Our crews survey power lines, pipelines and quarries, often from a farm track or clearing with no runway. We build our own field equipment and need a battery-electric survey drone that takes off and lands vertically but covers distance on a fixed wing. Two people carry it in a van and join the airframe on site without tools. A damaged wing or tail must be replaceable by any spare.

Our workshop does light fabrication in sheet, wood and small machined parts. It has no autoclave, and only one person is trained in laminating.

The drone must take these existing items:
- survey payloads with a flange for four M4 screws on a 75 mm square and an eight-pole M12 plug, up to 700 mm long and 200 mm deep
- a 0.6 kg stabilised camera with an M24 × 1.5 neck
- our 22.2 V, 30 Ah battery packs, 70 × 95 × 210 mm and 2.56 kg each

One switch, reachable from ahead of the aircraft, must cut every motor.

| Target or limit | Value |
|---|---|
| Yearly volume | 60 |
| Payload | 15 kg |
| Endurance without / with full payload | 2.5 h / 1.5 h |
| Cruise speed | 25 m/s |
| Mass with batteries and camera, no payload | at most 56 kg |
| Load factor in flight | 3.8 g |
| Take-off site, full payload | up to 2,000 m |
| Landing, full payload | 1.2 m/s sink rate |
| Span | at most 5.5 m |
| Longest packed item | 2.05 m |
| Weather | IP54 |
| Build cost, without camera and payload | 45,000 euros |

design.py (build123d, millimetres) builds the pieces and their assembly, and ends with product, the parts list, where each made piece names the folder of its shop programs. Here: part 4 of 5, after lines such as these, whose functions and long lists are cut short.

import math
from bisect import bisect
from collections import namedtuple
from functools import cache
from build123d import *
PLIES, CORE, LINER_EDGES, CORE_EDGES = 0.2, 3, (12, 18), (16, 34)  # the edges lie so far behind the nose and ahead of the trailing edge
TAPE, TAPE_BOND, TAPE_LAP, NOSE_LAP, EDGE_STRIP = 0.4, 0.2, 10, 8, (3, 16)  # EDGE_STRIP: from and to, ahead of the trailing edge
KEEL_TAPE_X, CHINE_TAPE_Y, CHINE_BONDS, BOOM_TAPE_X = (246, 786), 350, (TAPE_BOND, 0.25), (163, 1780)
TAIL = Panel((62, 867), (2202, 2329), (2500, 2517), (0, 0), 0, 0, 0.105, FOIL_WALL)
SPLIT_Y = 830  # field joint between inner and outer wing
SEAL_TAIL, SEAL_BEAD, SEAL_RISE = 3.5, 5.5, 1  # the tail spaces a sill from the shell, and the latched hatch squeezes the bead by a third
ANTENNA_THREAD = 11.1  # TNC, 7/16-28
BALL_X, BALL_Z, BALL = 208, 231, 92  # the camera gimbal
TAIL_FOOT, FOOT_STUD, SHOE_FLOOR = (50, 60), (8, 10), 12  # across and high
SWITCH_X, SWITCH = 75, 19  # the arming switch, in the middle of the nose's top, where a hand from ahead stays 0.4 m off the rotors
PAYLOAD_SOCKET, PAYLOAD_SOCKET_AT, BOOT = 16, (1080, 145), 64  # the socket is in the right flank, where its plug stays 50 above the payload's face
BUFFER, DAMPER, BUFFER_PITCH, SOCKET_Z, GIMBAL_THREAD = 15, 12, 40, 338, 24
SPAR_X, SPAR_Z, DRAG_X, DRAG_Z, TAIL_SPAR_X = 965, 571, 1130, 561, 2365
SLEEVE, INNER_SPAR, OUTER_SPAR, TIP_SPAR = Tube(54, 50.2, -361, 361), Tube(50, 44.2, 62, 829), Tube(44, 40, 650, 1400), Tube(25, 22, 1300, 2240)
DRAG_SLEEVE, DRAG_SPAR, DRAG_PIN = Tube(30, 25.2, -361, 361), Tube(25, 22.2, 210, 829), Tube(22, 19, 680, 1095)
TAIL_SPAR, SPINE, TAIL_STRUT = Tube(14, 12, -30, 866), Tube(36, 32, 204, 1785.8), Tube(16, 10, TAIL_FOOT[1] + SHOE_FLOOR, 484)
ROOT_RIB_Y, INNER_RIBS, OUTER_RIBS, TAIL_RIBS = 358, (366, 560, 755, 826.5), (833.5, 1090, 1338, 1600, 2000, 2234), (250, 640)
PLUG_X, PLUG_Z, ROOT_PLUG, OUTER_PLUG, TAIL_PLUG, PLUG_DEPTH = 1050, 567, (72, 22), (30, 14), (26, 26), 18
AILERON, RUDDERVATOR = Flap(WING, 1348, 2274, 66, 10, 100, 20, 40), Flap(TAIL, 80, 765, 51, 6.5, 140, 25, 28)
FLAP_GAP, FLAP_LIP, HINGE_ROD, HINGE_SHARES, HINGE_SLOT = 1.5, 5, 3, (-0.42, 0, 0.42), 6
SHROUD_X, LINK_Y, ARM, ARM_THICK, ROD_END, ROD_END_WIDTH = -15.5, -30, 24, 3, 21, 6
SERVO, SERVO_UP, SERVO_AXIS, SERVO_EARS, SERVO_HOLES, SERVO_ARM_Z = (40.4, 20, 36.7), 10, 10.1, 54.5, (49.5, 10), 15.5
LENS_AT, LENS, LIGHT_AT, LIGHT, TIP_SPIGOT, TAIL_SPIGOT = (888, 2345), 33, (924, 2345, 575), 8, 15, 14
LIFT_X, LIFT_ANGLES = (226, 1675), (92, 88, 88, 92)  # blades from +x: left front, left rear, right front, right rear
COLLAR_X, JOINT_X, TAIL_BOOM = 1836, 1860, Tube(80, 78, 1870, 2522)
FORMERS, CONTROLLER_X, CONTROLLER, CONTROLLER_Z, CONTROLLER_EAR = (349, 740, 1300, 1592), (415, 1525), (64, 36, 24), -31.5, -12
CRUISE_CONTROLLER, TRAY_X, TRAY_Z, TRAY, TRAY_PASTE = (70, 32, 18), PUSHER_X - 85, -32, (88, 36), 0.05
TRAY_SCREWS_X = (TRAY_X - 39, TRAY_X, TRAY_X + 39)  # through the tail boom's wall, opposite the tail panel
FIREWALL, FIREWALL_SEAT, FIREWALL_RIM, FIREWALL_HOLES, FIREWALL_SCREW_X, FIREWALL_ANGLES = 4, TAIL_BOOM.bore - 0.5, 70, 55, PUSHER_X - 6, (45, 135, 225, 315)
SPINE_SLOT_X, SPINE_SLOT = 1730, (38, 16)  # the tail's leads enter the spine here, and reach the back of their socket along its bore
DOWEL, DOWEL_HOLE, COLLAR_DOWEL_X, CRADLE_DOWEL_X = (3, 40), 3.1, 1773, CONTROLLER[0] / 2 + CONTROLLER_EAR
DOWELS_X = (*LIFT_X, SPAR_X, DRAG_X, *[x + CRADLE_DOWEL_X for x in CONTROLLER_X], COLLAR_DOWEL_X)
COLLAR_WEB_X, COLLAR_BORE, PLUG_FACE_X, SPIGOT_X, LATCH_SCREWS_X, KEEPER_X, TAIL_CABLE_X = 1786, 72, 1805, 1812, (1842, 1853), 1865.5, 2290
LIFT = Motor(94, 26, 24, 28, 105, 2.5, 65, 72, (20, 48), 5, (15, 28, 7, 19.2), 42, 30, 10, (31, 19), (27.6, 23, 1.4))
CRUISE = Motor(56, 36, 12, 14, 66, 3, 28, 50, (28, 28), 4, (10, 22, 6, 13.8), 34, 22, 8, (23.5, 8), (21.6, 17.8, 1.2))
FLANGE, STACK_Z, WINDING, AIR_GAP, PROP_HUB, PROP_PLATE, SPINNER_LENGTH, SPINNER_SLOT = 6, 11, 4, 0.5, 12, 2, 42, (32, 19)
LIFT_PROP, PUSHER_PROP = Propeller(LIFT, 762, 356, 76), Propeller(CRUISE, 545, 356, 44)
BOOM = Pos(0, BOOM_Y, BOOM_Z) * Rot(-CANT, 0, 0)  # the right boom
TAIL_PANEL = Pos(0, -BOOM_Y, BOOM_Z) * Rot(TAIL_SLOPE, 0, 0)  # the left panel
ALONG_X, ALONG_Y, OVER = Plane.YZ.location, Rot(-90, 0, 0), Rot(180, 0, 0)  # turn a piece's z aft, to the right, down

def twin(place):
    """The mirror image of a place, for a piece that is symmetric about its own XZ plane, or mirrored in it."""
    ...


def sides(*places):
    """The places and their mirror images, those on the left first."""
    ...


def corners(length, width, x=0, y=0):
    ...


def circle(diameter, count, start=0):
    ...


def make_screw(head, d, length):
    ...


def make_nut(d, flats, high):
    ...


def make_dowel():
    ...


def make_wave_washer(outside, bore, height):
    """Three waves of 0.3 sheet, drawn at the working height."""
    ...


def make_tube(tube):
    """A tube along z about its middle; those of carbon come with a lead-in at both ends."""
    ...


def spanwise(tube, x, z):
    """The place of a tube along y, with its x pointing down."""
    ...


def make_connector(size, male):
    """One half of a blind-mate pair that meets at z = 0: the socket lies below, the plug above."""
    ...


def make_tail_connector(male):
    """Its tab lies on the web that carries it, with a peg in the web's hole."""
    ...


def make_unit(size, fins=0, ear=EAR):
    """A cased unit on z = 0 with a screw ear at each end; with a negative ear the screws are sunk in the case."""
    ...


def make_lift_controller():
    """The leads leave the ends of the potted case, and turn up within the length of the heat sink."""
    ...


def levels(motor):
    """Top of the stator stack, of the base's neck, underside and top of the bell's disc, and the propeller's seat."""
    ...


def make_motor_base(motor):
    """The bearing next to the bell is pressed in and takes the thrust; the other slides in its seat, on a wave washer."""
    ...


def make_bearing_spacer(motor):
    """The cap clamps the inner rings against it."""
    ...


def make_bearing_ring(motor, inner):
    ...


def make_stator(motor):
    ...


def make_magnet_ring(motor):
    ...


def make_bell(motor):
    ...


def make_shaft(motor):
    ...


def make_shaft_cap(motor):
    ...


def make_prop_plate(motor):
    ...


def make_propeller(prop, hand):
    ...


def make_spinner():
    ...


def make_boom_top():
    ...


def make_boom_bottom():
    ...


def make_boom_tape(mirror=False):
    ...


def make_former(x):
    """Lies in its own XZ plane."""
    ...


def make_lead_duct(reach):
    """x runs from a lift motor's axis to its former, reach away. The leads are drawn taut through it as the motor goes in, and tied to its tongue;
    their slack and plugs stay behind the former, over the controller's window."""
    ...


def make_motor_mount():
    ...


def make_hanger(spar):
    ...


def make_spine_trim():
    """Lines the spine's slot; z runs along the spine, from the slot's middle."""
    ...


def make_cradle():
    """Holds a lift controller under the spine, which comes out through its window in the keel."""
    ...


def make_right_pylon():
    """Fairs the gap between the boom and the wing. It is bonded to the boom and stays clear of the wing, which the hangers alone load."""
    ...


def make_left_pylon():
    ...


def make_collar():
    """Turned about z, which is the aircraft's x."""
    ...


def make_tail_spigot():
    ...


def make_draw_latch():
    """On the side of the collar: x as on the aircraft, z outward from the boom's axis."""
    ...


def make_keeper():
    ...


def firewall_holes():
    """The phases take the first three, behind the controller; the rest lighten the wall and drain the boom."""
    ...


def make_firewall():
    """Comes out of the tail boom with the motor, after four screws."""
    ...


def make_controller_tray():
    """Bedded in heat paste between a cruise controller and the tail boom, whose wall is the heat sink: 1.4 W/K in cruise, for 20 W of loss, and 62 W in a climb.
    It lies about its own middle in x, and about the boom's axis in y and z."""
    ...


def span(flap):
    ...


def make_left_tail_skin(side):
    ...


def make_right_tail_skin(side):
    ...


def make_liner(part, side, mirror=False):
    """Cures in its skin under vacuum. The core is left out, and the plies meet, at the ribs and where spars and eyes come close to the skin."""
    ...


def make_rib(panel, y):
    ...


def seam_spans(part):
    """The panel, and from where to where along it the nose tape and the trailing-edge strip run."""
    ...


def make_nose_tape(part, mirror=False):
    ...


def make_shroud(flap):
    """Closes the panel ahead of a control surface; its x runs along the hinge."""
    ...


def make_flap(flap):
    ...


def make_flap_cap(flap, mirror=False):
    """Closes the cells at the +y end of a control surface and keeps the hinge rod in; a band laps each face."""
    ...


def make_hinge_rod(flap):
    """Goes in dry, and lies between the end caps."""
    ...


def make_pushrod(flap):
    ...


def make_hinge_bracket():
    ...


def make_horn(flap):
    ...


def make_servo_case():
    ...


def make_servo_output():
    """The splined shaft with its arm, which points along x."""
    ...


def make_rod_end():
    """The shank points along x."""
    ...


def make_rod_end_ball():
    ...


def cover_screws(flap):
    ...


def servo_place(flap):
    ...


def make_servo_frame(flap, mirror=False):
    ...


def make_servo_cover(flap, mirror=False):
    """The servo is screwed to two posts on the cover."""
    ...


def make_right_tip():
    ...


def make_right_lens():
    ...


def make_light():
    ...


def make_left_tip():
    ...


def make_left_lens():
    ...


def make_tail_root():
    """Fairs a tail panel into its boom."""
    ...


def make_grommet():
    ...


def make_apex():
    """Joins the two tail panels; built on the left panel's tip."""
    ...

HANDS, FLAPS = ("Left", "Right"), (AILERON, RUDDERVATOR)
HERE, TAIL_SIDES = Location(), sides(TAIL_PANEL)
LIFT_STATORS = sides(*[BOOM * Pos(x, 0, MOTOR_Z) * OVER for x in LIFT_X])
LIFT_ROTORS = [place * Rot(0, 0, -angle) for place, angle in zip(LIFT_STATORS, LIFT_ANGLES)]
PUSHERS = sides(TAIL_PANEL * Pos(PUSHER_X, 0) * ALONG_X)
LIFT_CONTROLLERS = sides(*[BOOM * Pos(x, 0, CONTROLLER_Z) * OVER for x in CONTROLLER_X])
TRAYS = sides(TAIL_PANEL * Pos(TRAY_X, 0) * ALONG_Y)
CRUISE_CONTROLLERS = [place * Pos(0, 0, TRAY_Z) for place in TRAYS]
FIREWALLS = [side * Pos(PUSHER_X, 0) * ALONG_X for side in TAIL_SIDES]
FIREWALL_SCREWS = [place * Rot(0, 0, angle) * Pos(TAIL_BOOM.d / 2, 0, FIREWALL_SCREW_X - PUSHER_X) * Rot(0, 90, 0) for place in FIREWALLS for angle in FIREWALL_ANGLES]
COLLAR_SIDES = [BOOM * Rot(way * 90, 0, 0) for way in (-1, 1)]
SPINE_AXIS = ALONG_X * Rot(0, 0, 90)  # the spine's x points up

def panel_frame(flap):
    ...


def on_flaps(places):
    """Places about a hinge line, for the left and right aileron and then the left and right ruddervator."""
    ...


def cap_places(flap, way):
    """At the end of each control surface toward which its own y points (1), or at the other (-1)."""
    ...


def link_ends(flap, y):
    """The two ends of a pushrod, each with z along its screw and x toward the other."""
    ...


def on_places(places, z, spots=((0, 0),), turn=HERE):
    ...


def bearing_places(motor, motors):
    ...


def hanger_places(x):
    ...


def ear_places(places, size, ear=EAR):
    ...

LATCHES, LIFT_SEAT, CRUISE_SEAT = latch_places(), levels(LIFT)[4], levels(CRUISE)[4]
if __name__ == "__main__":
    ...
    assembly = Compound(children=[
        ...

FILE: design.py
        *[place * make_connector(OUTER_PLUG, True) for place in sides(Pos(PLUG_X, SPLIT_Y, PLUG_Z) * ALONG_Y)],  # Wing plug
        HERE * make_left_tip(),  # Left wing tip-1
        HERE * make_right_tip(),  # Right wing tip-1
        HERE * make_left_lens(),  # Left tip lens-1
        HERE * make_right_lens(),  # Right tip lens-1
        *[place * make_light() for place in sides(Pos(LIGHT_AT) * ALONG_X)],  # Navigation light
        *[place * make_shroud(AILERON) for place in on_flaps(lambda flap: [Pos(SHROUD_X, 0) * Rot(0, 0, 90)])[:2]],  # Aileron shroud
        *[place * make_shroud(RUDDERVATOR) for place in on_flaps(lambda flap: [Pos(SHROUD_X, 0) * Rot(0, 0, 90)])[2:]],  # Ruddervator shroud
        *[place * make_flap(AILERON) for place in sides(panel_frame(AILERON))],  # Aileron
        *[place * make_flap(RUDDERVATOR) for place in sides(panel_frame(RUDDERVATOR))],  # Ruddervator
        *[place * make_flap_cap(AILERON) for place in cap_places(AILERON, 1)],  # Aileron right cap
        *[place * make_flap_cap(AILERON, True) for place in cap_places(AILERON, -1)],  # Aileron left cap
        *[place * make_flap_cap(RUDDERVATOR) for place in cap_places(RUDDERVATOR, 1) + [end * OVER for end in cap_places(RUDDERVATOR, -1)]],  # Ruddervator cap
        *[place * make_hinge_rod(AILERON) for place in sides(panel_frame(AILERON) * ALONG_Y)],  # Aileron hinge rod
        *[place * make_hinge_rod(RUDDERVATOR) for place in sides(panel_frame(RUDDERVATOR) * ALONG_Y)],  # Ruddervator hinge rod
        *[place * make_hinge_bracket() for place in on_flaps(lambda flap: [Pos(0, span(flap) * share) for share in HINGE_SHARES])],  # Hinge bracket
        *[place * make_horn(AILERON) for place in sides(panel_frame(AILERON) * Pos(0, LINK_Y))],  # Aileron horn
        *[place * make_horn(RUDDERVATOR) for place in sides(panel_frame(RUDDERVATOR) * Pos(0, LINK_Y))],  # Ruddervator horn
        twin(panel_frame(AILERON)) * make_servo_frame(AILERON, True),  # Left wing servo frame-1
        panel_frame(AILERON) * make_servo_frame(AILERON),  # Right wing servo frame-1
        panel_frame(RUDDERVATOR) * make_servo_frame(RUDDERVATOR),  # Left tail servo frame-1
        twin(panel_frame(RUDDERVATOR)) * make_servo_frame(RUDDERVATOR, True),  # Right tail servo frame-1
        twin(panel_frame(AILERON)) * make_servo_cover(AILERON, True),  # Left wing servo cover-1
        panel_frame(AILERON) * make_servo_cover(AILERON),  # Right wing servo cover-1
        panel_frame(RUDDERVATOR) * make_servo_cover(RUDDERVATOR),  # Left tail servo cover-1
        twin(panel_frame(RUDDERVATOR)) * make_servo_cover(RUDDERVATOR, True),  # Right tail servo cover-1
        *[place * make_screw("pan", 2.2, 6.5) for place in on_flaps(lambda flap: [Pos(at) * OVER for at in cover_screws(flap)])],  # Cover screw
        *[place * make_servo_case() for place in on_flaps(lambda flap: [servo_place(flap)])],  # Servo case
        *[place * make_servo_output() for place in on_flaps(lambda flap: [servo_place(flap) * Rot(0, 0, -90)])],  # Servo output
        *[place * make_screw("pan", 2.9, 9.5) for place in on_flaps(lambda flap: [servo_place(flap) * Pos(x, y, 2.5) for x, y in corners(*SERVO_HOLES, SERVO_AXIS - SERVO[0] / 2)])],  # Servo screw
        *[place * make_rod_end() for place in on_flaps(lambda flap: link_ends(flap, (ARM_THICK + ROD_END_WIDTH) / 2))],  # Rod end
        *[place * make_rod_end_ball() for place in on_flaps(lambda flap: link_ends(flap, (ARM_THICK + ROD_END_WIDTH) / 2))],  # Rod end ball
        *[place * make_screw("cap", 3, 14) for place in on_flaps(lambda flap: link_ends(flap, ARM_THICK / 2 + ROD_END_WIDTH))],  # Link screw
        *[place * OVER * make_nut(3, 5.5, 4) for place in on_flaps(lambda flap: link_ends(flap, -ARM_THICK / 2))],  # Link nut
        *[place * make_pushrod(AILERON) for place in on_flaps(lambda flap: [Pos(-13, LINK_Y + (ARM_THICK + ROD_END_WIDTH) / 2, -ARM) * ALONG_X])[:2]],  # Aileron pushrod
        *[place * make_pushrod(RUDDERVATOR) for place in on_flaps(lambda flap: [Pos(-13, LINK_Y + (ARM_THICK + ROD_END_WIDTH) / 2, -ARM) * ALONG_X])[2:]],  # Ruddervator pushrod
        *[place * Pos(ROD_END, 0) * ALONG_X * make_nut(3, 5.5, 1.5) for place in on_flaps(lambda flap: link_ends(flap, (ARM_THICK + ROD_END_WIDTH) / 2))],  # Jam nut
        *[place * make_boom_top() for place in sides(BOOM)],  # Boom top
        *[place * make_boom_bottom() for place in sides(BOOM)],  # Boom bottom
        *[place * make_boom_tape() for place in sides(BOOM)],  # Boom right tape
        *[place * make_boom_tape(True) for place in sides(BOOM)],  # Boom left tape
        *[place * make_tube(SPINE) for place in sides(BOOM * Pos((SPINE.start + SPINE.end) / 2, 0) * SPINE_AXIS)],  # Boom spine
        *[place * make_spine_trim() for place in sides(BOOM * Pos(SPINE_SLOT_X, 0) * SPINE_AXIS)],  # Spine trim
        *[place * make_dowel() for place in sides(*[BOOM * Pos(x, -DOWEL[1] / 2) * ALONG_Y for x in DOWELS_X])],  # Spine dowel
        *[place * make_former(FORMERS[0]) for place in sides(BOOM * Pos(FORMERS[0], 0) * Rot(0, 0, 90))],  # Former A
        *[place * make_former(FORMERS[1]) for place in sides(BOOM * Pos(FORMERS[1], 0) * Rot(0, 0, 90))],  # Former B
        *[place * make_former(FORMERS[2]) for place in sides(BOOM * Pos(FORMERS[2], 0) * Rot(0, 0, 90))],  # Former C
        *[place * make_former(FORMERS[3]) for place in sides(BOOM * Pos(FORMERS[3], 0) * Rot(0, 0, 90))],  # Former D
        *[place * make_hanger(INNER_SPAR) for place in hanger_places(SPAR_X)],  # Front hanger
        *[place * make_hanger(DRAG_SPAR) for place in hanger_places(DRAG_X)],  # Rear hanger
        twin(BOOM) * make_left_pylon(),  # Left pylon-1
        BOOM * make_right_pylon(),  # Right pylon-1
        *[place * make_motor_mount() for place in sides(*[BOOM * Pos(x, 0) for x in LIFT_X])],  # Motor mount
        *[place * make_lead_duct(FORMERS[0] - LIFT_X[0]) for place in sides(BOOM * Pos(LIFT_X[0], 0))],  # Front lead duct
        *[place * make_lead_duct(LIFT_X[1] - FORMERS[3]) for place in sides(BOOM * Pos(LIFT_X[1], 0) * Rot(0, 0, 180))],  # Rear lead duct
        *[place * make_cradle() for place in sides(*[BOOM * Pos(x, 0) for x in CONTROLLER_X])],  # Controller cradle
        *[place * make_lift_controller() for place in LIFT_CONTROLLERS],  # Lift controller
        *[place * make_unit(CRUISE_CONTROLLER, ear=CONTROLLER_EAR) for place in CRUISE_CONTROLLERS],  # Cruise controller
        *[place * make_screw("pan", 2.9, 9.5) for place in ear_places(LIFT_CONTROLLERS, CONTROLLER, CONTROLLER_EAR)],  # Controller screw
        *[place * make_screw("button", 3, 8) for place in ear_places(CRUISE_CONTROLLERS, CRUISE_CONTROLLER, CONTROLLER_EAR)],  # Cruise controller screw
        *[place * make_collar() for place in sides(BOOM * ALONG_X)],  # Collar
        *[place * make_tail_connector(False) for place in sides(BOOM * Pos(PLUG_FACE_X, 0) * ALONG_X)],  # Tail socket
        *[place * make_draw_latch() for place in sides(*COLLAR_SIDES)],  # Draw latch
        *[place * make_screw("button", 3, 5) for place in sides(*[side * Pos(x, 0, TAIL_BOOM.d / 2 + 1.5) for side in COLLAR_SIDES for x in LATCH_SCREWS_X])],  # Draw latch screw
        *[place * make_keeper() for place in sides(*COLLAR_SIDES)],  # Keeper
        *[place * make_screw("button", 3, 6) for place in sides(*[side * Pos(KEEPER_X, 0, TAIL_BOOM.d / 2 + 1.5) for side in COLLAR_SIDES])],  # Keeper screw
        *[place * make_tail_spigot() for place in sides(BOOM * ALONG_X)],  # Tail spigot
        *[place * make_tail_connector(True) for place in sides(BOOM * Pos(PLUG_FACE_X, 0) * ALONG_X)],  # Tail plug
        *[place * make_tube(TAIL_BOOM) for place in sides(TAIL_PANEL * Pos((TAIL_BOOM.start + TAIL_BOOM.end) / 2, 0) * ALONG_X)],  # Tail boom
        *[place * make_grommet() for place in sides(TAIL_PANEL * Pos(TAIL_CABLE_X, TAIL_BOOM.d / 2) * ALONG_Y) + on_places(FIREWALLS, -FIREWALL, firewall_holes()[:3], OVER)],  # Grommet
        *[place * make_controller_tray() for place in TRAYS],  # Controller tray
        *[place * Pos(x - TRAY_X, 0, -TAIL_BOOM.d / 2) * OVER * make_screw("button", 3, 6) for place in TRAYS for x in TRAY_SCREWS_X],  # Tray screw
        *[place * make_firewall() for place in FIREWALLS],  # Firewall
        *[place * make_screw("button", 3, 5) for place in FIREWALL_SCREWS],  # Firewall screw
        *[place * make_tail_root() for place in (TAIL_PANEL, TAIL_SIDES[1] * OVER)],  # Tail root
        TAIL_PANEL * make_apex(),  # Tail apex-1
        TAIL_SIDES[0] * make_left_tail_skin(1),  # Left tail upper skin-1
        TAIL_SIDES[0] * make_left_tail_skin(-1),  # Left tail lower skin-1
        TAIL_SIDES[1] * make_right_tail_skin(1),  # Right tail upper skin-1
        TAIL_SIDES[1] * make_right_tail_skin(-1),  # Right tail lower skin-1
        *[place * make_nose_tape("tail") for place in (TAIL_PANEL, TAIL_SIDES[1] * OVER)],  # Tail nose tape
        *[place * make_rib(TAIL, TAIL_RIBS[0]) for place in sides(TAIL_PANEL * Pos(0, TAIL_RIBS[0]))],  # Tail rib A
        *[place * make_rib(TAIL, TAIL_RIBS[1]) for place in sides(TAIL_PANEL * Pos(0, TAIL_RIBS[1]))],  # Tail rib B
        *[place * make_tube(TAIL_SPAR) for place in sides(TAIL_PANEL * spanwise(TAIL_SPAR, TAIL_SPAR_X, 0))],  # Tail spar
        *[place * make_motor_base(LIFT) for place in LIFT_STATORS],  # Lift motor base
        *[place * make_stator(LIFT) for place in LIFT_STATORS],  # Lift stator
        *[place * make_bearing_ring(LIFT, False) for place in bearing_places(LIFT, LIFT_STATORS)],  # Lift bearing outer ring
        *[place * make_bearing_ring(LIFT, True) for place in bearing_places(LIFT, LIFT_ROTORS)],  # Lift bearing inner ring
        *[place * make_bearing_spacer(LIFT) for place in on_places(LIFT_ROTORS, FLANGE + LIFT.bearing[2])],  # Lift bearing spacer
        *[place * make_wave_washer(*LIFT.wave) for place in on_places(LIFT_STATORS, FLANGE + LIFT.bearing[2])],  # Lift wave washer
        *[place * make_magnet_ring(LIFT) for place in LIFT_ROTORS],  # Lift magnet ring
        *[place * make_bell(LIFT) for place in LIFT_ROTORS],  # Lift bell
        *[place * make_shaft(LIFT) for place in LIFT_ROTORS],  # Lift shaft
        *[place * make_shaft_cap(LIFT) for place in on_places(LIFT_ROTORS, FLANGE)],  # Lift shaft cap
        *[place * make_screw("button", 4, 10) for place in on_places(LIFT_ROTORS, FLANGE - 2.5, turn=OVER)],  # Lift cap screw
        *[place * make_screw("cap", 5, 12) for place in on_places(LIFT_STATORS, FLANGE, corners(*LIFT.feet))],  # Lift motor screw
        *[place * make_propeller(LIFT_PROP, 1) for place in on_places(LIFT_ROTORS[0::3], LIFT_SEAT + PROP_HUB / 2)],  # Lift propeller CW
        *[place * make_propeller(LIFT_PROP, -1) for place in on_places(LIFT_ROTORS[1:3], LIFT_SEAT + PROP_HUB / 2)],  # Lift propeller CCW
        *[place * make_prop_plate(LIFT) for place in on_places(LIFT_ROTORS, LIFT_SEAT + PROP_HUB)],  # Lift hub plate
        *[place * make_screw("cap", 4, 25) for place in on_places(LIFT_ROTORS, LIFT_SEAT + PROP_HUB + PROP_PLATE, circle(LIFT.circle, 4, 45))],  # Lift hub screw
        *[place * make_motor_base(CRUISE) for place in PUSHERS],  # Cruise motor base
        *[place * make_stator(CRUISE) for place in PUSHERS],  # Cruise stator
        *[place * make_bearing_ring(CRUISE, False) for place in bearing_places(CRUISE, PUSHERS)],  # Cruise bearing outer ring
        *[place * make_bearing_ring(CRUISE, True) for place in bearing_places(CRUISE, PUSHERS)],  # Cruise bearing inner ring
        *[place * make_bearing_spacer(CRUISE) for place in on_places(PUSHERS, FLANGE + CRUISE.bearing[2])],  # Cruise bearing spacer
        *[place * make_wave_washer(*CRUISE.wave) for place in on_places(PUSHERS, FLANGE + CRUISE.bearing[2])],  # Cruise wave washer
        *[place * make_magnet_ring(CRUISE) for place in PUSHERS],  # Cruise magnet ring
        *[place * make_bell(CRUISE) for place in PUSHERS],  # Cruise bell
        *[place * make_shaft(CRUISE) for place in PUSHERS],  # Cruise shaft
        *[place * make_shaft_cap(CRUISE) for place in on_places(PUSHERS, FLANGE)],  # Cruise shaft cap
        *[place * make_screw("button", 4, 10) for place in on_places(PUSHERS, FLANGE - 2.5, turn=OVER)],  # Cruise cap screw
        *[place * make_screw("cap", 4, 10) for place in on_places(PUSHERS, -FIREWALL, corners(*CRUISE.feet), OVER)],  # Cruise motor screw
        PUSHERS[0] * Pos(0, 0, CRUISE_SEAT + PROP_HUB / 2) * make_propeller(PUSHER_PROP, -1),  # Left pusher propeller-1
        PUSHERS[1] * Pos(0, 0, CRUISE_SEAT + PROP_HUB / 2) * make_propeller(PUSHER_PROP, 1),  # Right pusher propeller-1
        *[place * make_prop_plate(CRUISE) for place in on_places(PUSHERS, CRUISE_SEAT + PROP_HUB)],  # Cruise hub plate
        *[place * make_screw("cap", 4, 20) for place in on_places(PUSHERS, CRUISE_SEAT + PROP_HUB + PROP_PLATE, circle(CRUISE.circle, 4, 45))],  # Cruise hub screw
        *[place * make_spinner() for place in on_places(PUSHERS, levels(CRUISE)[3])],  # Spinner
        *[place * make_screw("cap", 4, 30) for place in on_places(PUSHERS, levels(CRUISE)[3] + SPINNER_LENGTH - 5)],  # Spinner screw
    ])

    # ------------------------------------------------------------ Pieces

    AL, ANODISED, RED, GREY, BLACK = "aluminium 6061-T6", "aluminium", "#e8303a paint", "#43474c paint", "#1e1f22 paint"
    handed = lambda *names: [f"{hand} {name}" for name in names for hand in HANDS]
    both_motors = lambda *names: [f"{kind} {name}" for name in names for kind in ("Lift", "Cruise")]
    MADE = {
        ("PC", RED): ["Top shell", "Front hatch", "Boom top", "Boom bottom", "Ruddervator", *handed("belly", "tail upper skin", "tail lower skin")],
        ("PC", GREY): ["Aileron", *handed("inner upper skin", "inner lower skin", "outer upper skin", "outer lower skin")],
        ("PC", "black plastic"): ["Front sill", "Rear sill"],
        ("plywood", "birch"): [
            "Nose bulkhead", "Front bulkhead", "Middle bulkhead", "Rear bulkhead", "Tail bulkhead", "Side wall", "Bay floor", "Power floor", "Nose deck", "Rear deck", "Keel web", "Root rib", "Pack stop", "GNSS shelf", "Shelf leg",
            *[f"Wing rib {k}" for k in "ABCDEFGHJK"], *[f"{name} {k}" for name in ("Hatch bow", "Spar web") for k in "ABC"], "Tail rib A", "Tail rib B", "Aileron shroud", "Ruddervator shroud", *[f"Former {k}" for k in "ABCD"],
        ],
        ("PA12", RED): ["Rear hatch", "Belly panel", "Antenna base", "Tail root", "Ruddervator horn", "Middle striker", *handed("striker", "wing tip", "pylon", "tail servo cover")],
        ("PA12", "#b9bdc6 paint"): ["Tail apex", "Aileron left cap", "Aileron right cap"],
        ("PA12", "black plastic"): [
            "Foot", "Panel frame", "Ruddervator cap", "Ventral fin", "Strut socket", "Leg saddle", "Busbar carrier", "Spar bush", "Hinge bracket", "Aileron horn", "Controller cradle", "Front lead duct", "Rear lead duct",
            *handed("wing servo frame", "tail servo frame", "wing servo cover"),
        ],
        ("foam", "black foam"): ["Root seal", "Wing seal"],
        ("resin", "clear"): handed("tip lens"),
        (AL, ANODISED): [
            "Latch bush", "Turn latch", "Wide turn latch", "Post", "Payload plate", "Tail spar", "Front hanger", "Rear hanger", "Motor mount", "Tail spigot", "Controller tray",
            *both_motors("motor base", "shaft cap", "bearing spacer"),
        ],
        ("aluminium 7075-T6", ANODISED): ["Collar", "Torque arm"],
        (AL, "black anodised aluminium"): ["Gimbal socket", "Strut shoe", *both_motors("bell", "hub plate")],
        (AL, RED): ["Tail boom"],
        (AL, "#6d696b paint"): ["Firewall", "Spinner"],
        ("aluminium 7075-T6", "#38393c paint"): ["Leg bow"],
        ("stainless steel 303", "stainless steel"): both_motors("shaft"),
        ("stainless steel 304", "stainless steel"): ["Aileron hinge rod", "Ruddervator hinge rod"],
        ("copper", "tin"): ["Busbar"],
        ("FR4", "green"): ["Autopilot board", "Power board"],
    }
    # Screws are A4-80, the leg screws class 12.9; all that go into metal without a lock nut carry a nylon locking patch, DIN 267-28; the bearings are sealed, with C3 play
    STANDARD = {
        "Latch wave washer": "DIN137 M6", "Latch screw": "ISO7380 M4x8", "Floor screw": "ISO7380 M5x16", "Payload plate screw": "ISO10642 M5x16", "Panel screw": "TAPPING 2.9x9.5", "Spine dowel": "ISO2338 3x40",
        "Strut socket screw": "TAPPING 2.9x16", "Busbar screw": "TAPPING 2.9x16", "Terminal screw": "ISO7380 M5x8", "Unit screw": "ISO7380 M3x8", "Deck screw": "ISO7380 M4x10",
        "Gimbal socket screw": "ISO7380 M4x8", "Autopilot screw": "ISO7380 M4x6", "Power board screw": "ISO7380 M3x16", "Pitot nut": "ISO4035 M8", "Cover screw": "TAPPING 2.2x6.5",
        "Servo screw": "TAPPING 2.9x9.5", "Link screw": "ISO4762 M3x14", "Link nut": "ISO10511 M3", "Jam nut": "ISO4035 M3", "Aileron pushrod": f"ROD M3x{AILERON.reach - 26}", "Ruddervator pushrod": f"ROD M3x{RUDDERVATOR.reach - 26}",
        "Controller screw": "TAPPING 2.9x9.5", "Draw latch screw": "ISO7380 M3x5", "Keeper screw": "ISO7380 M3x6", "Lift motor screw": "ISO4762 M5x12", "Cruise motor screw": "ISO4762 M4x10",
        "Firewall screw": "ISO7380 M3x5", "Tray screw": "ISO7380 M3x6", "Cruise controller screw": "ISO7380 M3x8", "Spinner screw": "ISO4762 M4x30", **dict.fromkeys(both_motors("cap screw"), "ISO7380 M4x10"), "Lift hub screw": "ISO4762 M4x25", "Cruise hub screw": "ISO4762 M4x20",
        **dict.fromkeys(("Lift bearing outer ring", "Lift bearing inner ring"), "BEARING 6902"), **dict.fromkeys(("Cruise bearing outer ring", "Cruise bearing inner ring"), "BEARING 6900"),
    }

    def bought(name, material, finish, grams, *threads):
        return {"bought": name, "material": material, "finish": finish, "grams": round(grams, 1), **({"threads": list(threads)} if threads else {})}

    def thread(male, d, pitch, start, end):
        return {"male": male, "d": d, "pitch": pitch, "from": start, "to": end}

    def carbon(tube, more=""):
        length = tube.end - tube.start
        return bought(f"roll-wrapped carbon fibre tube {tube.d} x {tube.bore} x {length:.0f}{more}", "carbon fibre", "black plastic", 1.55e-3 * math.pi / 4 * (tube.d**2 - tube.bore**2) * length)

    def tape(length, grams=None):
        return bought(f"woven glass tape {2 * TAPE_LAP} x {TAPE}, laid in epoxy, {length:.0f} long", "glass fibre", "#c9cdb8 plastic", grams or 1.7e-3 * 2 * TAPE_LAP * TAPE * length)

    def liner(part, side):
        """Weighed by its area at 0.45 kg/m2: foam 0.16, and two plies with their resin."""
        name = f"PMI foam sheet {CORE} thick, 51 kg/m3, between two plies of carbon cloth 80 g/m2, laid in epoxy"
        return bought(name, "carbon fibre", "black plastic", round(0.45e-3 * make_liner(part, side).area / 2))

    def run(ends):
        return ends[1] - ends[0]

    def carbon_propeller(size, hand, grams):
        return bought(f"carbon fibre propeller {size.diameter / 25.4:.3g} x {size.pitch / 25.4:.0f} inch, {hand}, balanced, bore {size.motor.pilot}, four holes on {size.motor.circle}", "carbon fibre", "#2c2d30 plastic", grams)

    SLIDING = ", ground and honed to slide, within 0.05"
    SERVO_NAME = "waterproof digital servo, standard size, metal gears, magnetic encoder, 24 mm arm, 7.4 V 2.5 A, 3.2 N m"
    GIMBAL_NAME = "three-axis three-sensor camera gimbal, direct-drive motors with encoders and slip ring, 12 V 15 W"
    SEAL_NAME = f"EPDM hatch seal 16 wide, firm tail {SEAL_TAIL}, hollow sponge bead {SEAL_BEAD} that closes with 0.04 N/mm"
    ROD_END_NAME, PLASTIC = "ball link for M3 pushrod, bore 3, 21 long", ("PA6", "black plastic")
    BOUGHT = {
        # The tubes' maker cuts, chamfers and cross-drills them; the inner spar has +-45 degree plies for the boom's moment
        "Spar sleeve": carbon(SLEEVE, SLIDING), "Inner spar": carbon(INNER_SPAR, SLIDING), "Outer spar": carbon(OUTER_SPAR, SLIDING), "Tip spar": carbon(TIP_SPAR), "Boom spine": carbon(SPINE), "Tail strut": carbon(TAIL_STRUT),
        "Drag sleeve": carbon(DRAG_SLEEVE, SLIDING), "Drag spar": carbon(DRAG_SPAR, SLIDING), "Outer drag spar": carbon(DRAG_PIN, SLIDING),
        "Lift propeller CW": carbon_propeller(LIFT_PROP, "clockwise", 150), "Lift propeller CCW": carbon_propeller(LIFT_PROP, "counter-clockwise", 150),
        "Left pusher propeller": carbon_propeller(PUSHER_PROP, "counter-clockwise", 75), "Right pusher propeller": carbon_propeller(PUSHER_PROP, "clockwise", 75),
        **{name: tape(run(seam_spans(part)[1])) for part in ("inner", "outer") for name in handed(f"{part} nose tape")}, "Tail nose tape": tape(run(seam_spans("tail")[1])),
        **{name: bought(f"balsa trailing-edge strip 13 x 5, {run(seam_spans(part)[2]):.0f} long", "balsa", "birch", 3) for part in ("inner", "outer") for name in handed(f"{part} edge strip")},
        "Boom left tape": tape(run(BOOM_TAPE_X)), "Boom right tape": tape(run(BOOM_TAPE_X)), "Keel tape": tape(run(KEEL_TAPE_X)),
        "Front chine tape": tape(1950, 85), "Rear chine tape": tape(1220, 38),  # with their filler
        **{name: liner(part, side) for part in ("inner", "outer") for face, side in (("upper", 1), ("lower", -1)) for name in handed(f"{part} {face} liner")},
        "Lift wave washer": {**bought("wave spring washer for bearing 6902, 27.6 x 23 x 0.3, free height 3.4, 40 N", "spring steel", "bright steel", 0.4), "flexible": True},
        "Cruise wave washer": {**bought("wave spring washer for bearing 6900, 21.6 x 17.8 x 0.3, free height 2.1, 30 N", "spring steel", "bright steel", 0.3), "flexible": True},
        "Battery pack": bought("lithium battery pack 6S 22.2 V 30 Ah with protection board, thermistor, handles and a keyed two-pole socket", "PVC", "#30343a plastic", 2562),
        "Pack plug": bought("keyed anti-spark battery plug, two poles, shrouded, 200 A", *PLASTIC, 25),
        "Tail foot": bought("microcellular polyurethane buffer 50 x 60, 450 kg/m3, on a plate with stud M8 x 10", "rubber", "black rubber", 75, thread(True, FOOT_STUD[0], 1.25, [0, 0, TAIL_FOOT[1]], [0, 0, TAIL_FOOT[1] + FOOT_STUD[1]])),
        "Panel seal": bought("self-adhesive EPDM foam tape 3.5 x 3, 950 long", "foam", "black foam", 2),
        "Gimbal boot": bought(f"EPDM sealing membrane {BOOT} x 29.6 x 1", "rubber", "black rubber", 3),
        "Spine trim": bought("rubber edge trim for a 2 wall, 95 long", "rubber", "black rubber", 0.5),
        "Pack buffer": bought("self-adhesive rubber pad 40 x 12 x 7.5", "rubber", "black rubber", 4),
        "Front seal": bought(f"{SEAL_NAME}, 1500 long", "foam", "black rubber", 60), "Rear seal": bought(f"{SEAL_NAME}, 1000 long", "foam", "black rubber", 40),
        "Cable lug": bought("tube lug 25 mm2, M5", "copper", "tin", 9),
        "Tee nut": bought("tee nut M3 x 4, four prongs, stainless", "stainless steel 304", "stainless steel", 0.8, thread(False, 3, 0.5, [0, 0, -1], [0, 0, 4])),
        "Floor washer": bought("large or penny washer ISO7093 M5, 15 x 1, zinc steel", "zinc steel", "zinc steel", 1.2),
        "Strap": bought("webbing strap 25 mm with a steel ring at each end, 650 long", "fabric", "black fabric", 30), "Tie": bought("webbing strap 25 mm with cam buckle", "fabric", "black fabric", 28),
        "Grommet": bought("rubber cable bush for an 8 hole, bore 4", "rubber", "black rubber", 0.3),
        "Bay pad": bought("self-adhesive foam tape 19 x 2", "foam", "black foam", 2),
        "String fuse": bought("bolt-in fuse 200 A 125 V in its covered holder, with two taps on the inlet fused 5 A", *PLASTIC, 75),
        "Fuse block": bought("covered six-way fuse block 125 V 400 A, with fuses 4 x 80 A and 2 x 40 A", *PLASTIC, 150),
        "Contactor": bought("sealed DC contactor 400 A with precharge, coil 12 V 2 W", *PLASTIC, 330),
        "Current sensor": bought("Hall current sensor, 300 A either way, 5 V", *PLASTIC, 55),
        "Converter": bought("isolated DC converter 60-110 V to 12 V 150 W, fused", "aluminium", "aluminium", 130),
        "Mission converter": bought("isolated DC converter 60-110 V to 12 V 100 W, three outlets fused 2, 3 and 4 A", "aluminium", "aluminium", 115),
        "Video radio": bought("video and data radio 1.4 GHz, 12 V 12 W", "aluminium", "black anodised aluminium", 130),
        "Control radio": bought("control radio 450 MHz, 5 V 3 W", "aluminium", "black anodised aluminium", 60),
        "GNSS receiver": bought("RTK GNSS receiver with antenna and compass, CAN, 5 V 1 W", *PLASTIC, 48),
        "Airspeed sensor": bought("airspeed sensor, CAN, 5 V 0.2 W", *PLASTIC, 12),
        "Arming switch": bought("panel push button 19 mm, latching, flush, 5 A, lit 12 V", "stainless steel 304", "stainless steel", 25.2, thread(True, SWITCH, 1, [0, 0, 0], [0, 0, -16])),
        "Switch nut": bought("hex panel nut M19 x 1, 22 across flats, 3 thick", "brass", "nickel", 4.2, thread(False, SWITCH, 1, [0, 0, 0], [0, 0, 3])),
        "Payload socket": bought("sealed panel socket M12, A-coded, eight contacts of 2 A, housing M16 x 1.5", "brass", "nickel", 21.1, thread(True, PAYLOAD_SOCKET, 1.5, [0, 0, -15], [0, 0, 0])),
        "Payload socket nut": bought("hex panel nut M16 x 1.5, 19 across flats, 3 thick", "brass", "nickel", 2.8, thread(False, PAYLOAD_SOCKET, 1.5, [0, 0, 0], [0, 0, 3])),
        "Rangefinder": bought("laser rangefinder 50 m, CAN, 5 V 0.5 W", *PLASTIC, 16),
        "Pitot tube": bought("pitot-static tube on a mast, M8", "aluminium", "black anodised aluminium", 22, thread(True, 8, 1.25, [0, 0, 0], [0, 0, 13])),
        "Antenna socket": bought("TNC bulkhead socket", "brass", "nickel", 14, thread(True, ANTENNA_THREAD, 0.907, [0, 0, 2], [0, 0, 10])),
        "Control antenna": bought("rod antenna 450 MHz, TNC", *PLASTIC, 32, thread(False, ANTENNA_THREAD, 0.907, [0, 0, 2.4], [0, 0, 10])),
        "Video antenna": bought("rod antenna 1.4 GHz, TNC", *PLASTIC, 26, thread(False, ANTENNA_THREAD, 0.907, [0, 0, 2.4], [0, 0, 10])),
        "Rubber mount": bought("rubber buffer mount 15 x 15 M4, two tapped holes", "rubber", "black rubber", 6, thread(False, 4, 0.7, [0, 0, 0], [0, 0, 6]), thread(False, 4, 0.7, [0, 0, 15], [0, 0, 9])),
        # 22 Hz sideways and 39 Hz upright with the board, well under the 70 Hz of the rotors in hover
        "Autopilot damper": bought("silicone gel damper 12 x 15 M4, two tapped holes, 0.6 N/mm", "silicone", "#8fb4d9 plastic", 3, thread(False, 4, 0.7, [0, 0, 0], [0, 0, 6]), thread(False, 4, 0.7, [0, 0, 15], [0, 0, 9])),
        "Board spacer": bought("aluminium round spacer M3 x 8, plain, outside 6", "aluminium", "aluminium", 0.4),
        "Gimbal base": bought(GIMBAL_NAME, "aluminium", BLACK, 120, thread(True, GIMBAL_THREAD, 1.5, [0, 0, SOCKET_Z - BALL_Z], [0, 0, SOCKET_Z - BALL_Z + 12])),
        "Gimbal pan arm": bought(GIMBAL_NAME, "aluminium", BLACK, 110), "Gimbal roll yoke": bought(GIMBAL_NAME, "aluminium", BLACK, 80), "Gimbal camera ball": bought(GIMBAL_NAME, "aluminium", BLACK, 290),
        "Root socket": bought("blind-mate socket, 6 x 90 A and 12 signal contacts", *PLASTIC, 48), "Root plug": bought("blind-mate plug, 6 x 90 A and 12 signal contacts", *PLASTIC, 48),
        "Wing socket": bought("blind-mate socket, 6 x 7 A", *PLASTIC, 6), "Wing plug": bought("blind-mate plug, 6 x 7 A", *PLASTIC, 6),
        "Tail socket": bought("blind-mate socket with locating peg, 2 x 60 A and 6 signal contacts", *PLASTIC, 14), "Tail plug": bought("blind-mate plug with locating peg, 2 x 60 A and 6 signal contacts", *PLASTIC, 14),
        "Root lock pin": bought("quick-release pin D6 with two balls, grip 30, stainless", "stainless steel 304", "stainless steel", 15.1),
        "Wing lock pin": bought("quick-release pin D6 with two balls, grip 25, stainless", "stainless steel 304", "stainless steel", 13.5),
        "Navigation light": bought("LED navigation light 7.4 V 1 W with driver", "PC", "clear", 4),
        "Servo case": bought(SERVO_NAME, *PLASTIC, 62), "Servo output": bought(SERVO_NAME, "aluminium", "aluminium", 4),
        "Rod end": bought(ROD_END_NAME, "zinc steel", "zinc steel", 4.5, thread(False, 3, 0.5, [ROD_END, 0, 0], [ROD_END - 10, 0, 0])), "Rod end ball": bought(ROD_END_NAME, "bearing steel", "chrome", 1.5),
        "Lift controller": bought("potted motor controller with heat sink, sensorless, CAN, 24S 100 A", "aluminium", "black anodised aluminium", 160),
        "Cruise controller": bought("potted motor controller on an aluminium base plate, sensorless, CAN, 24S 50 A", "aluminium", "black anodised aluminium", 85),
        "Draw latch": bought("draw latch clip 52 x 16 for 80 tube, 500 N", "stainless steel 304", "stainless steel", 14), "Keeper": bought("keeper for draw latch on 80 tube", "stainless steel 304", "stainless steel", 3),
        "Lift stator": bought("wound stator 94 x 26, bore 65, 24 slots, for a brushless outrunner motor 88.8 V 7500 W", "electrical steel", "copper", 650),
        "Lift magnet ring": bought(f"rotor ring 105 with 28 magnets N42SH, steel yoke {LIFT.yoke} thick", "steel", "blackened steel", 321),
        "Cruise stator": bought("wound stator 56 x 36, 12 slots, for a brushless outrunner motor 88.8 V 3000 W", "electrical steel", "copper", 380),
        "Cruise magnet ring": bought(f"rotor ring 66 with 14 magnets N42SH, steel yoke {CRUISE.yoke} thick", "steel", "blackened steel", 251),
    }

    # ------------------------------------------------------------ Bodies, joints, joins and the order of assembly

    bodies, joints, loops, drives, joins, order, cables = {"airframe": []}, [], [], [], [], [], []
    X, Y, Z = Vector(1, 0, 0), Vector(0, 1, 0), Vector(0, 0, 1)
    listed = lambda vector: [round(v, 4) for v in Vector(vector)]

    def of(name, unit=0, count=1):
        """The copies of a piece that belong to one of several like units."""
        return [f"{name}-{unit * count + k + 1}" for k in range(count)]

    def way(place, vector):
        return (place * Pos(vector)).position - place.position

    def join(how, these, those):
        joins.extend([a, b, how] for a in these for b in those)

    def put(copies, toward=None, travel=150):
        return {"put": copies, **({"from": listed(toward), "travel": travel} if toward is not None else {})}

    def group(name, steps, toward=None, travel=150):
        return [{"group": name, "steps": steps}, put([f"@{name}"], toward, travel)]

    def turns(name, copies, at, axis, on="airframe", **more):
        bodies[name] = copies
        joints.append({"name": name, "type": "hinge", "on": on, "moves": name, "at": listed(at), "axis": listed(axis), **more})

    def motor(kind, k, name, place, propeller, extras, rated, peak, rpm):
        """Lists one motor, and gives the steps that build it and those that fit its propeller."""
        axis, part = way(place, Z), lambda piece, count=1: of(f"{kind} {piece}", k, count)
        outer, inner = part("bearing outer ring", 2), part("bearing inner ring", 2)
        rotor = inner + part("bearing spacer") + part("magnet ring") + part("bell") + part("shaft") + part("shaft cap") + part("cap screw") + propeller + part("hub plate") + part("hub screw", 4)
        turns(name, rotor + extras, place.position, axis)
        drives.append({"joint": name, "by": part("stator") + part("magnet ring"), "rated": rated, "peak": peak, "speed": 6 * rpm})
        join("press", part("motor base"), outer[1:])  # with retaining compound, as the seat grows when hot
        join("press", part("shaft"), inner + part("bell"))
        join("glue", part("stator"), part("motor base"))
        join("glue", part("magnet ring"), part("bell"))
        steps = [
            put(part("motor base")), put(part("wave washer"), -axis, 30), put([outer[0], inner[0]], -axis, 30), put(part("bearing spacer"), axis, 50), put([outer[1], inner[1]], axis, 30), put(part("stator"), axis, 60),
            *group(f"{name} bell", [put(part("bell")), put(part("shaft"), -axis, 40), put(part("magnet ring"), -axis, 70)], axis, 70),
            put(part("shaft cap"), -axis, 20), put(part("cap screw"), -axis, 30),
        ]
        return steps, [put(propeller, axis, 40), put(part("hub plate"), axis, 30), put(part("hub screw", 4), axis, 40)]

    def control(flap, s, skins):
        """Lists one control surface with its servo; gives the steps before and after the upper skin goes on."""
        kind, where, k = ("Aileron", "wing", s) if flap is AILERON else ("Ruddervator", "tail", s + 2)
        name, place = f"{HANDS[s]} {kind}".lower(), sides(panel_frame(flap))[s]
        aft, up, out = way(place, X), way(place, Z), way(sides(panel_frame(flap) * ALONG_Y)[s], Z)
        surface, rod, horn, shroud, pushrod = (of(kind + piece, s) for piece in ("", " hinge rod", " horn", " shroud", " pushrod"))
        frame, cover = of(f"{HANDS[s]} {where} servo frame"), of(f"{HANDS[s]} {where} servo cover")
        caps = of("Aileron right cap", s) + of("Aileron left cap", s) if flap is AILERON else of("Ruddervator cap", s) + of("Ruddervator cap", s + 2)
        brackets, servo = of("Hinge bracket", k, 3), of("Servo case", k) + of("Servo output", k)
        ends, balls, screws, nuts, jam_nuts = (of(piece, k, 2) for piece in ("Rod end", "Rod end ball", "Link screw", "Link nut", "Jam nut"))
        pins, axis = [end.position for end in sides(*[panel_frame(flap) * end for end in link_ends(flap, 0)])[2 * s : 2 * s + 2]], way(place, Y)
        turns(name, surface + caps + rod + horn + balls[1:] + screws[1:] + nuts[1:], place.position, axis, range=[-flap.throw, flap.throw])
        turns(f"{name} servo arm", servo[1:] + balls[:1] + screws[:1] + nuts[:1], pins[0] + up * ARM, axis, range=[-flap.throw, flap.throw])
        turns(f"{name} pushrod", pushrod + ends + jam_nuts, pins[0], axis, f"{name} servo arm", range=[-flap.throw, flap.throw])
        loops.append({"between": [f"{name} pushrod", name], "at": listed(pins[1]), "axis": listed(axis)})
        drives.append({"joint": name, "by": servo, "rated": 1.1, "peak": 3.2, "speed": 400})
        join("glue", surface, caps + horn)
        join("glue", shroud, brackets + skins)
        join("glue", frame, skins[:1])
        return [put(frame, up, 60), put(shroud, up, 60)], [
            *group(f"{name} surface", [put(surface), put(brackets, -aft, 30), put(rod, out, 1000), put(caps[:1], axis, 20), put(caps[1:], -axis, 20), put(horn, -up, 30)], aft, 100),
            *group(f"{name} servo", [put(cover), put(servo, up, 60), put(of("Servo screw", k, 4), out, 30)], -up, 60), put(of("Cover screw", k, 4), -up, 30),
            *group(f"{name} link", [put(pushrod), put(jam_nuts[:1], -aft, 20), put(jam_nuts[1:], aft, 20), put([ends[0], balls[0]], -aft, 20), put([ends[1], balls[1]], aft, 20)], out, 20), put(screws, out, 30), put(nuts, -out, 15),
        ]

    def boom(s):
        up, out = way(sides(BOOM)[s], Z), way(sides(BOOM * ALONG_Y)[s], Z)
        spine, mounts, cradles, formers = of("Boom spine", s), of("Motor mount", s, 2), of("Controller cradle", s, 2), [f"Former {k}-{s + 1}" for k in "ABCD"]
        hangers, collar, shells = of("Front hanger", s) + of("Rear hanger", s), of("Collar", s), of("Boom bottom", s) + of("Boom top", s)
        tapes, dowels = of("Boom left tape", s) + of("Boom right tape", s), of("Spine dowel", s, len(DOWELS_X))
        ducts = of("Front lead duct", s) + of("Rear lead duct", s)
        join("glue", spine, mounts + cradles + formers + hangers + collar + ducts + of("Spine trim", s))
        for duct, former in zip(ducts, formers[::3]):
            join("glue", [duct], [former])
        for dowel, piece in zip(dowels, mounts + hangers + cradles + collar):
            join("glue", [dowel], [piece])
        join("glue", shells, formers + collar + tapes)
        join("glue", shells[1:], shells[:1] + of(f"{HANDS[s]} pylon"))
        join("glue", collar, of("Tail socket", s))
        steps = [put(spine), put(hangers + formers[:2] + cradles[:1], -X, 1000), put(ducts[:1] + mounts[:1], -X, 200)]
        steps += [put(formers[2:] + cradles[1:], X, 600), put(ducts[1:] + mounts[1:] + collar, X, 250), put(of("Tail socket", s), X, 100)]
        steps += [put(dowels, out, 60), put(of("Spine trim", s), up, 20), *group(f"{HANDS[s].lower()} boom bottom", [put(shells[:1]), put(tapes, up, 80)], -up, 120), put(shells[1:], up, 150), put(of(f"{HANDS[s]} pylon"), up, 120)]
        for k, end in enumerate(("front", "rear"), 2 * s):
            name, propeller = f"{HANDS[s].lower()} {end} lift rotor", of("Lift propeller CW" if k in (0, 3) else "Lift propeller CCW", s)
            # Hover at full load, 76 kg with the looms, takes 6.7 N m at 4400 rpm; 5600 rpm take 10.8 N m and give 304 N, 1.6 times the weight in all
            build, fit = motor("Lift", k, name, LIFT_STATORS[k], propeller, [], 7.7, 14, 5600)
            steps += [*group(f"{name} motor", build, -up, 60), put(of("Lift motor screw", k, 4), -up, 60)]
            propellers.extend(fit)
        return steps + [put(of("Lift controller", s, 2), -up, 40), put(of("Controller screw", s, 4), -up, 40)]

    def lined(part, s, skins, ribs):
        """Lists a wing panel's liners; gives them, and the steps that close the panel with its upper skin."""
        liners = of(f"{HANDS[s]} {part} lower liner") + of(f"{HANDS[s]} {part} upper liner")
        for shell, layer in zip(skins, liners):
            join("glue", [layer], [shell, *ribs[1:-1]])
        join("glue", skins, [ribs[0], ribs[-1]])
        return liners, group(f"{HANDS[s].lower()} {part} upper skin", [put(skins[1:]), put(liners[1:], -Z, 60)], Z, 100)

    # The spars' ends cure in a jig of the pod's sleeves with the lock pins in, and the tail's spigots in a jig of the two collars, so that wings and tails interchange
    def inner_wing(s):
        out, skins = Y * (2 * s - 1), of(f"{HANDS[s]} inner lower skin") + of(f"{HANDS[s]} inner upper skin")
        ribs, spars = [f"Wing rib {k}-{s + 1}" for k in "ABCD"], of("Inner spar", s) + of("Drag spar", s)
        seams, arms = of(f"{HANDS[s]} inner nose tape") + of(f"{HANDS[s]} inner edge strip"), of("Torque arm", s, 2)
        liners, close = lined("inner", s, skins, ribs)
        join("glue", ribs, spars)
        join("glue", skins[:1], skins[1:])
        join("glue", skins, seams)
        join("glue", arms, spars)
        for a, b in ((spars[:1], "Front hanger"), (spars[1:], "Rear hanger"), (ribs[:1], "Root plug"), (ribs[:1], "Root seal"), (ribs[3:], "Wing socket")):
            join("glue", a, of(b, s))
        return [
            *boom(s), put(skins[:1], way(sides(BOOM)[s], Z), 120), put(liners[:1], Z, 100), put(seams, Z, 60), put(ribs + arms, Z, 100), put(spars, out, 850),
            put(of("Root plug", s), -out, 40), put(of("Wing socket", s), out, 40), *close, put(of("Root seal", s), -out, 320),
        ]

    def outer_wing(s):
        out, skins = Y * (2 * s - 1), of(f"{HANDS[s]} outer lower skin") + of(f"{HANDS[s]} outer upper skin")
        ribs, tip, lens = [f"Wing rib {k}-{s + 1}" for k in "EFGHJK"], of(f"{HANDS[s]} wing tip"), of(f"{HANDS[s]} tip lens")
        before, after = control(AILERON, s, skins)
        seams = of(f"{HANDS[s]} outer nose tape") + of(f"{HANDS[s]} outer edge strip")
        webs, (liners, close) = [f"Spar web {k}-{s + 1}" for k in "ABC"], lined("outer", s, skins, ribs)
        join("glue", skins, tip + seams)
        join("glue", webs, liners + of("Tip spar", s))
        join("glue", skins[:1], skins[1:])
        join("glue", of("Outer spar", s), ribs[:3] + of("Spar bush", s))
        join("glue", of("Tip spar", s), ribs[3:] + of("Spar bush", s))
        join("glue", of("Outer drag spar", s), ribs[:2])
        join("glue", of("Wing plug", s) + of("Wing seal", s), ribs[:1])
        join("glue", tip, lens + of("Navigation light", s))
        return [
            put(skins[:1]), put(liners[:1], Z, 60), put(seams, Z, 60), put(ribs, Z, 100), *before,
            *group(f"{HANDS[s].lower()} spar", [put(of("Outer spar", s)), put(of("Spar bush", s), out, 120), put(of("Tip spar", s), out, 120)], -out, 1450),
            put(webs, Z, 60), put(of("Outer drag spar", s), -out, 300), put(of("Wing plug", s), -out, 40),
            *group(f"{HANDS[s].lower()} tip", [put(tip), put(of("Navigation light", s), -X, 60), put(lens, -X, 50)], Z, 100), *close, put(of("Wing seal", s), -out, 200), *after,
        ]

    def tail_half(s):
        up, inboard = way(TAIL_SIDES[s], Z), way(sides(TAIL_PANEL * ALONG_Y)[s], Z)
        skins, ribs, spar, root, tube = of(f"{HANDS[s]} tail lower skin") + of(f"{HANDS[s]} tail upper skin"), of("Tail rib A", s) + of("Tail rib B", s), of("Tail spar", s), of("Tail root", s), of("Tail boom", s)
        before, after = control(RUDDERVATOR, s, skins)
        name, spinner = f"{HANDS[s].lower()} pusher", of("Spinner", s) + of("Spinner screw", s)
        firewall, grommets = of("Firewall", s), of("Grommet", 0, 8)[2 + 3 * s : 5 + 3 * s]
        build, fit = motor("Cruise", s, name, PUSHERS[s], of(f"{HANDS[s]} pusher propeller"), spinner, 3, 4.5, 6500)
        propellers.extend([*fit, put(spinner[:1], X, 60), put(spinner[1:], X, 60)])
        join("glue", skins, ribs + root + of("Tail apex") + of("Tail nose tape", s))
        join("glue", skins[:1], skins[1:])
        join("glue", spar, ribs + root + tube + of("Tail apex"))
        join("glue", tube, root + of("Tail spigot", s) + of("Grommet", s))
        join("glue", firewall, grommets)
        join("glue", of("Tail spigot", s), of("Tail plug", s))
        drive = [put(firewall), put(grommets, -X, 20), *group(f"{name} motor", build, X, 60), put(of("Cruise motor screw", s, 4), -X, 30)]
        controller = [put(of("Controller tray", s)), put(of("Cruise controller", s), inboard, 40), put(of("Cruise controller screw", s, 2), inboard, 40)]
        tube_steps = [
            put(tube), put(of("Tail spigot", s), -X, 60), put(of("Tail plug", s), -X, 40), put(of("Grommet", s), inboard, 10),
            *group(f"{name} controller", controller, X, 160), put(of("Tray screw", s, len(TRAY_SCREWS_X)), -inboard, 20), *group(f"{name} drive", drive, X, 60),
            *[put(of("Firewall screw", k), way(FIREWALL_SCREWS[k], Z), 20) for k in range(4 * s, 4 * s + 4)],
        ]
        return [
            *group(f"{HANDS[s].lower()} tail panel", [put(skins[:1]), put(of("Tail nose tape", s), up, 40), put(ribs, up, 60), *before, put(spar, -inboard, 900), put(skins[1:], up, 60), *after], -inboard, 60),
            put(root, -inboard, 130), *group(f"{HANDS[s].lower()} tail boom", tube_steps, -inboard, 100),
        ]
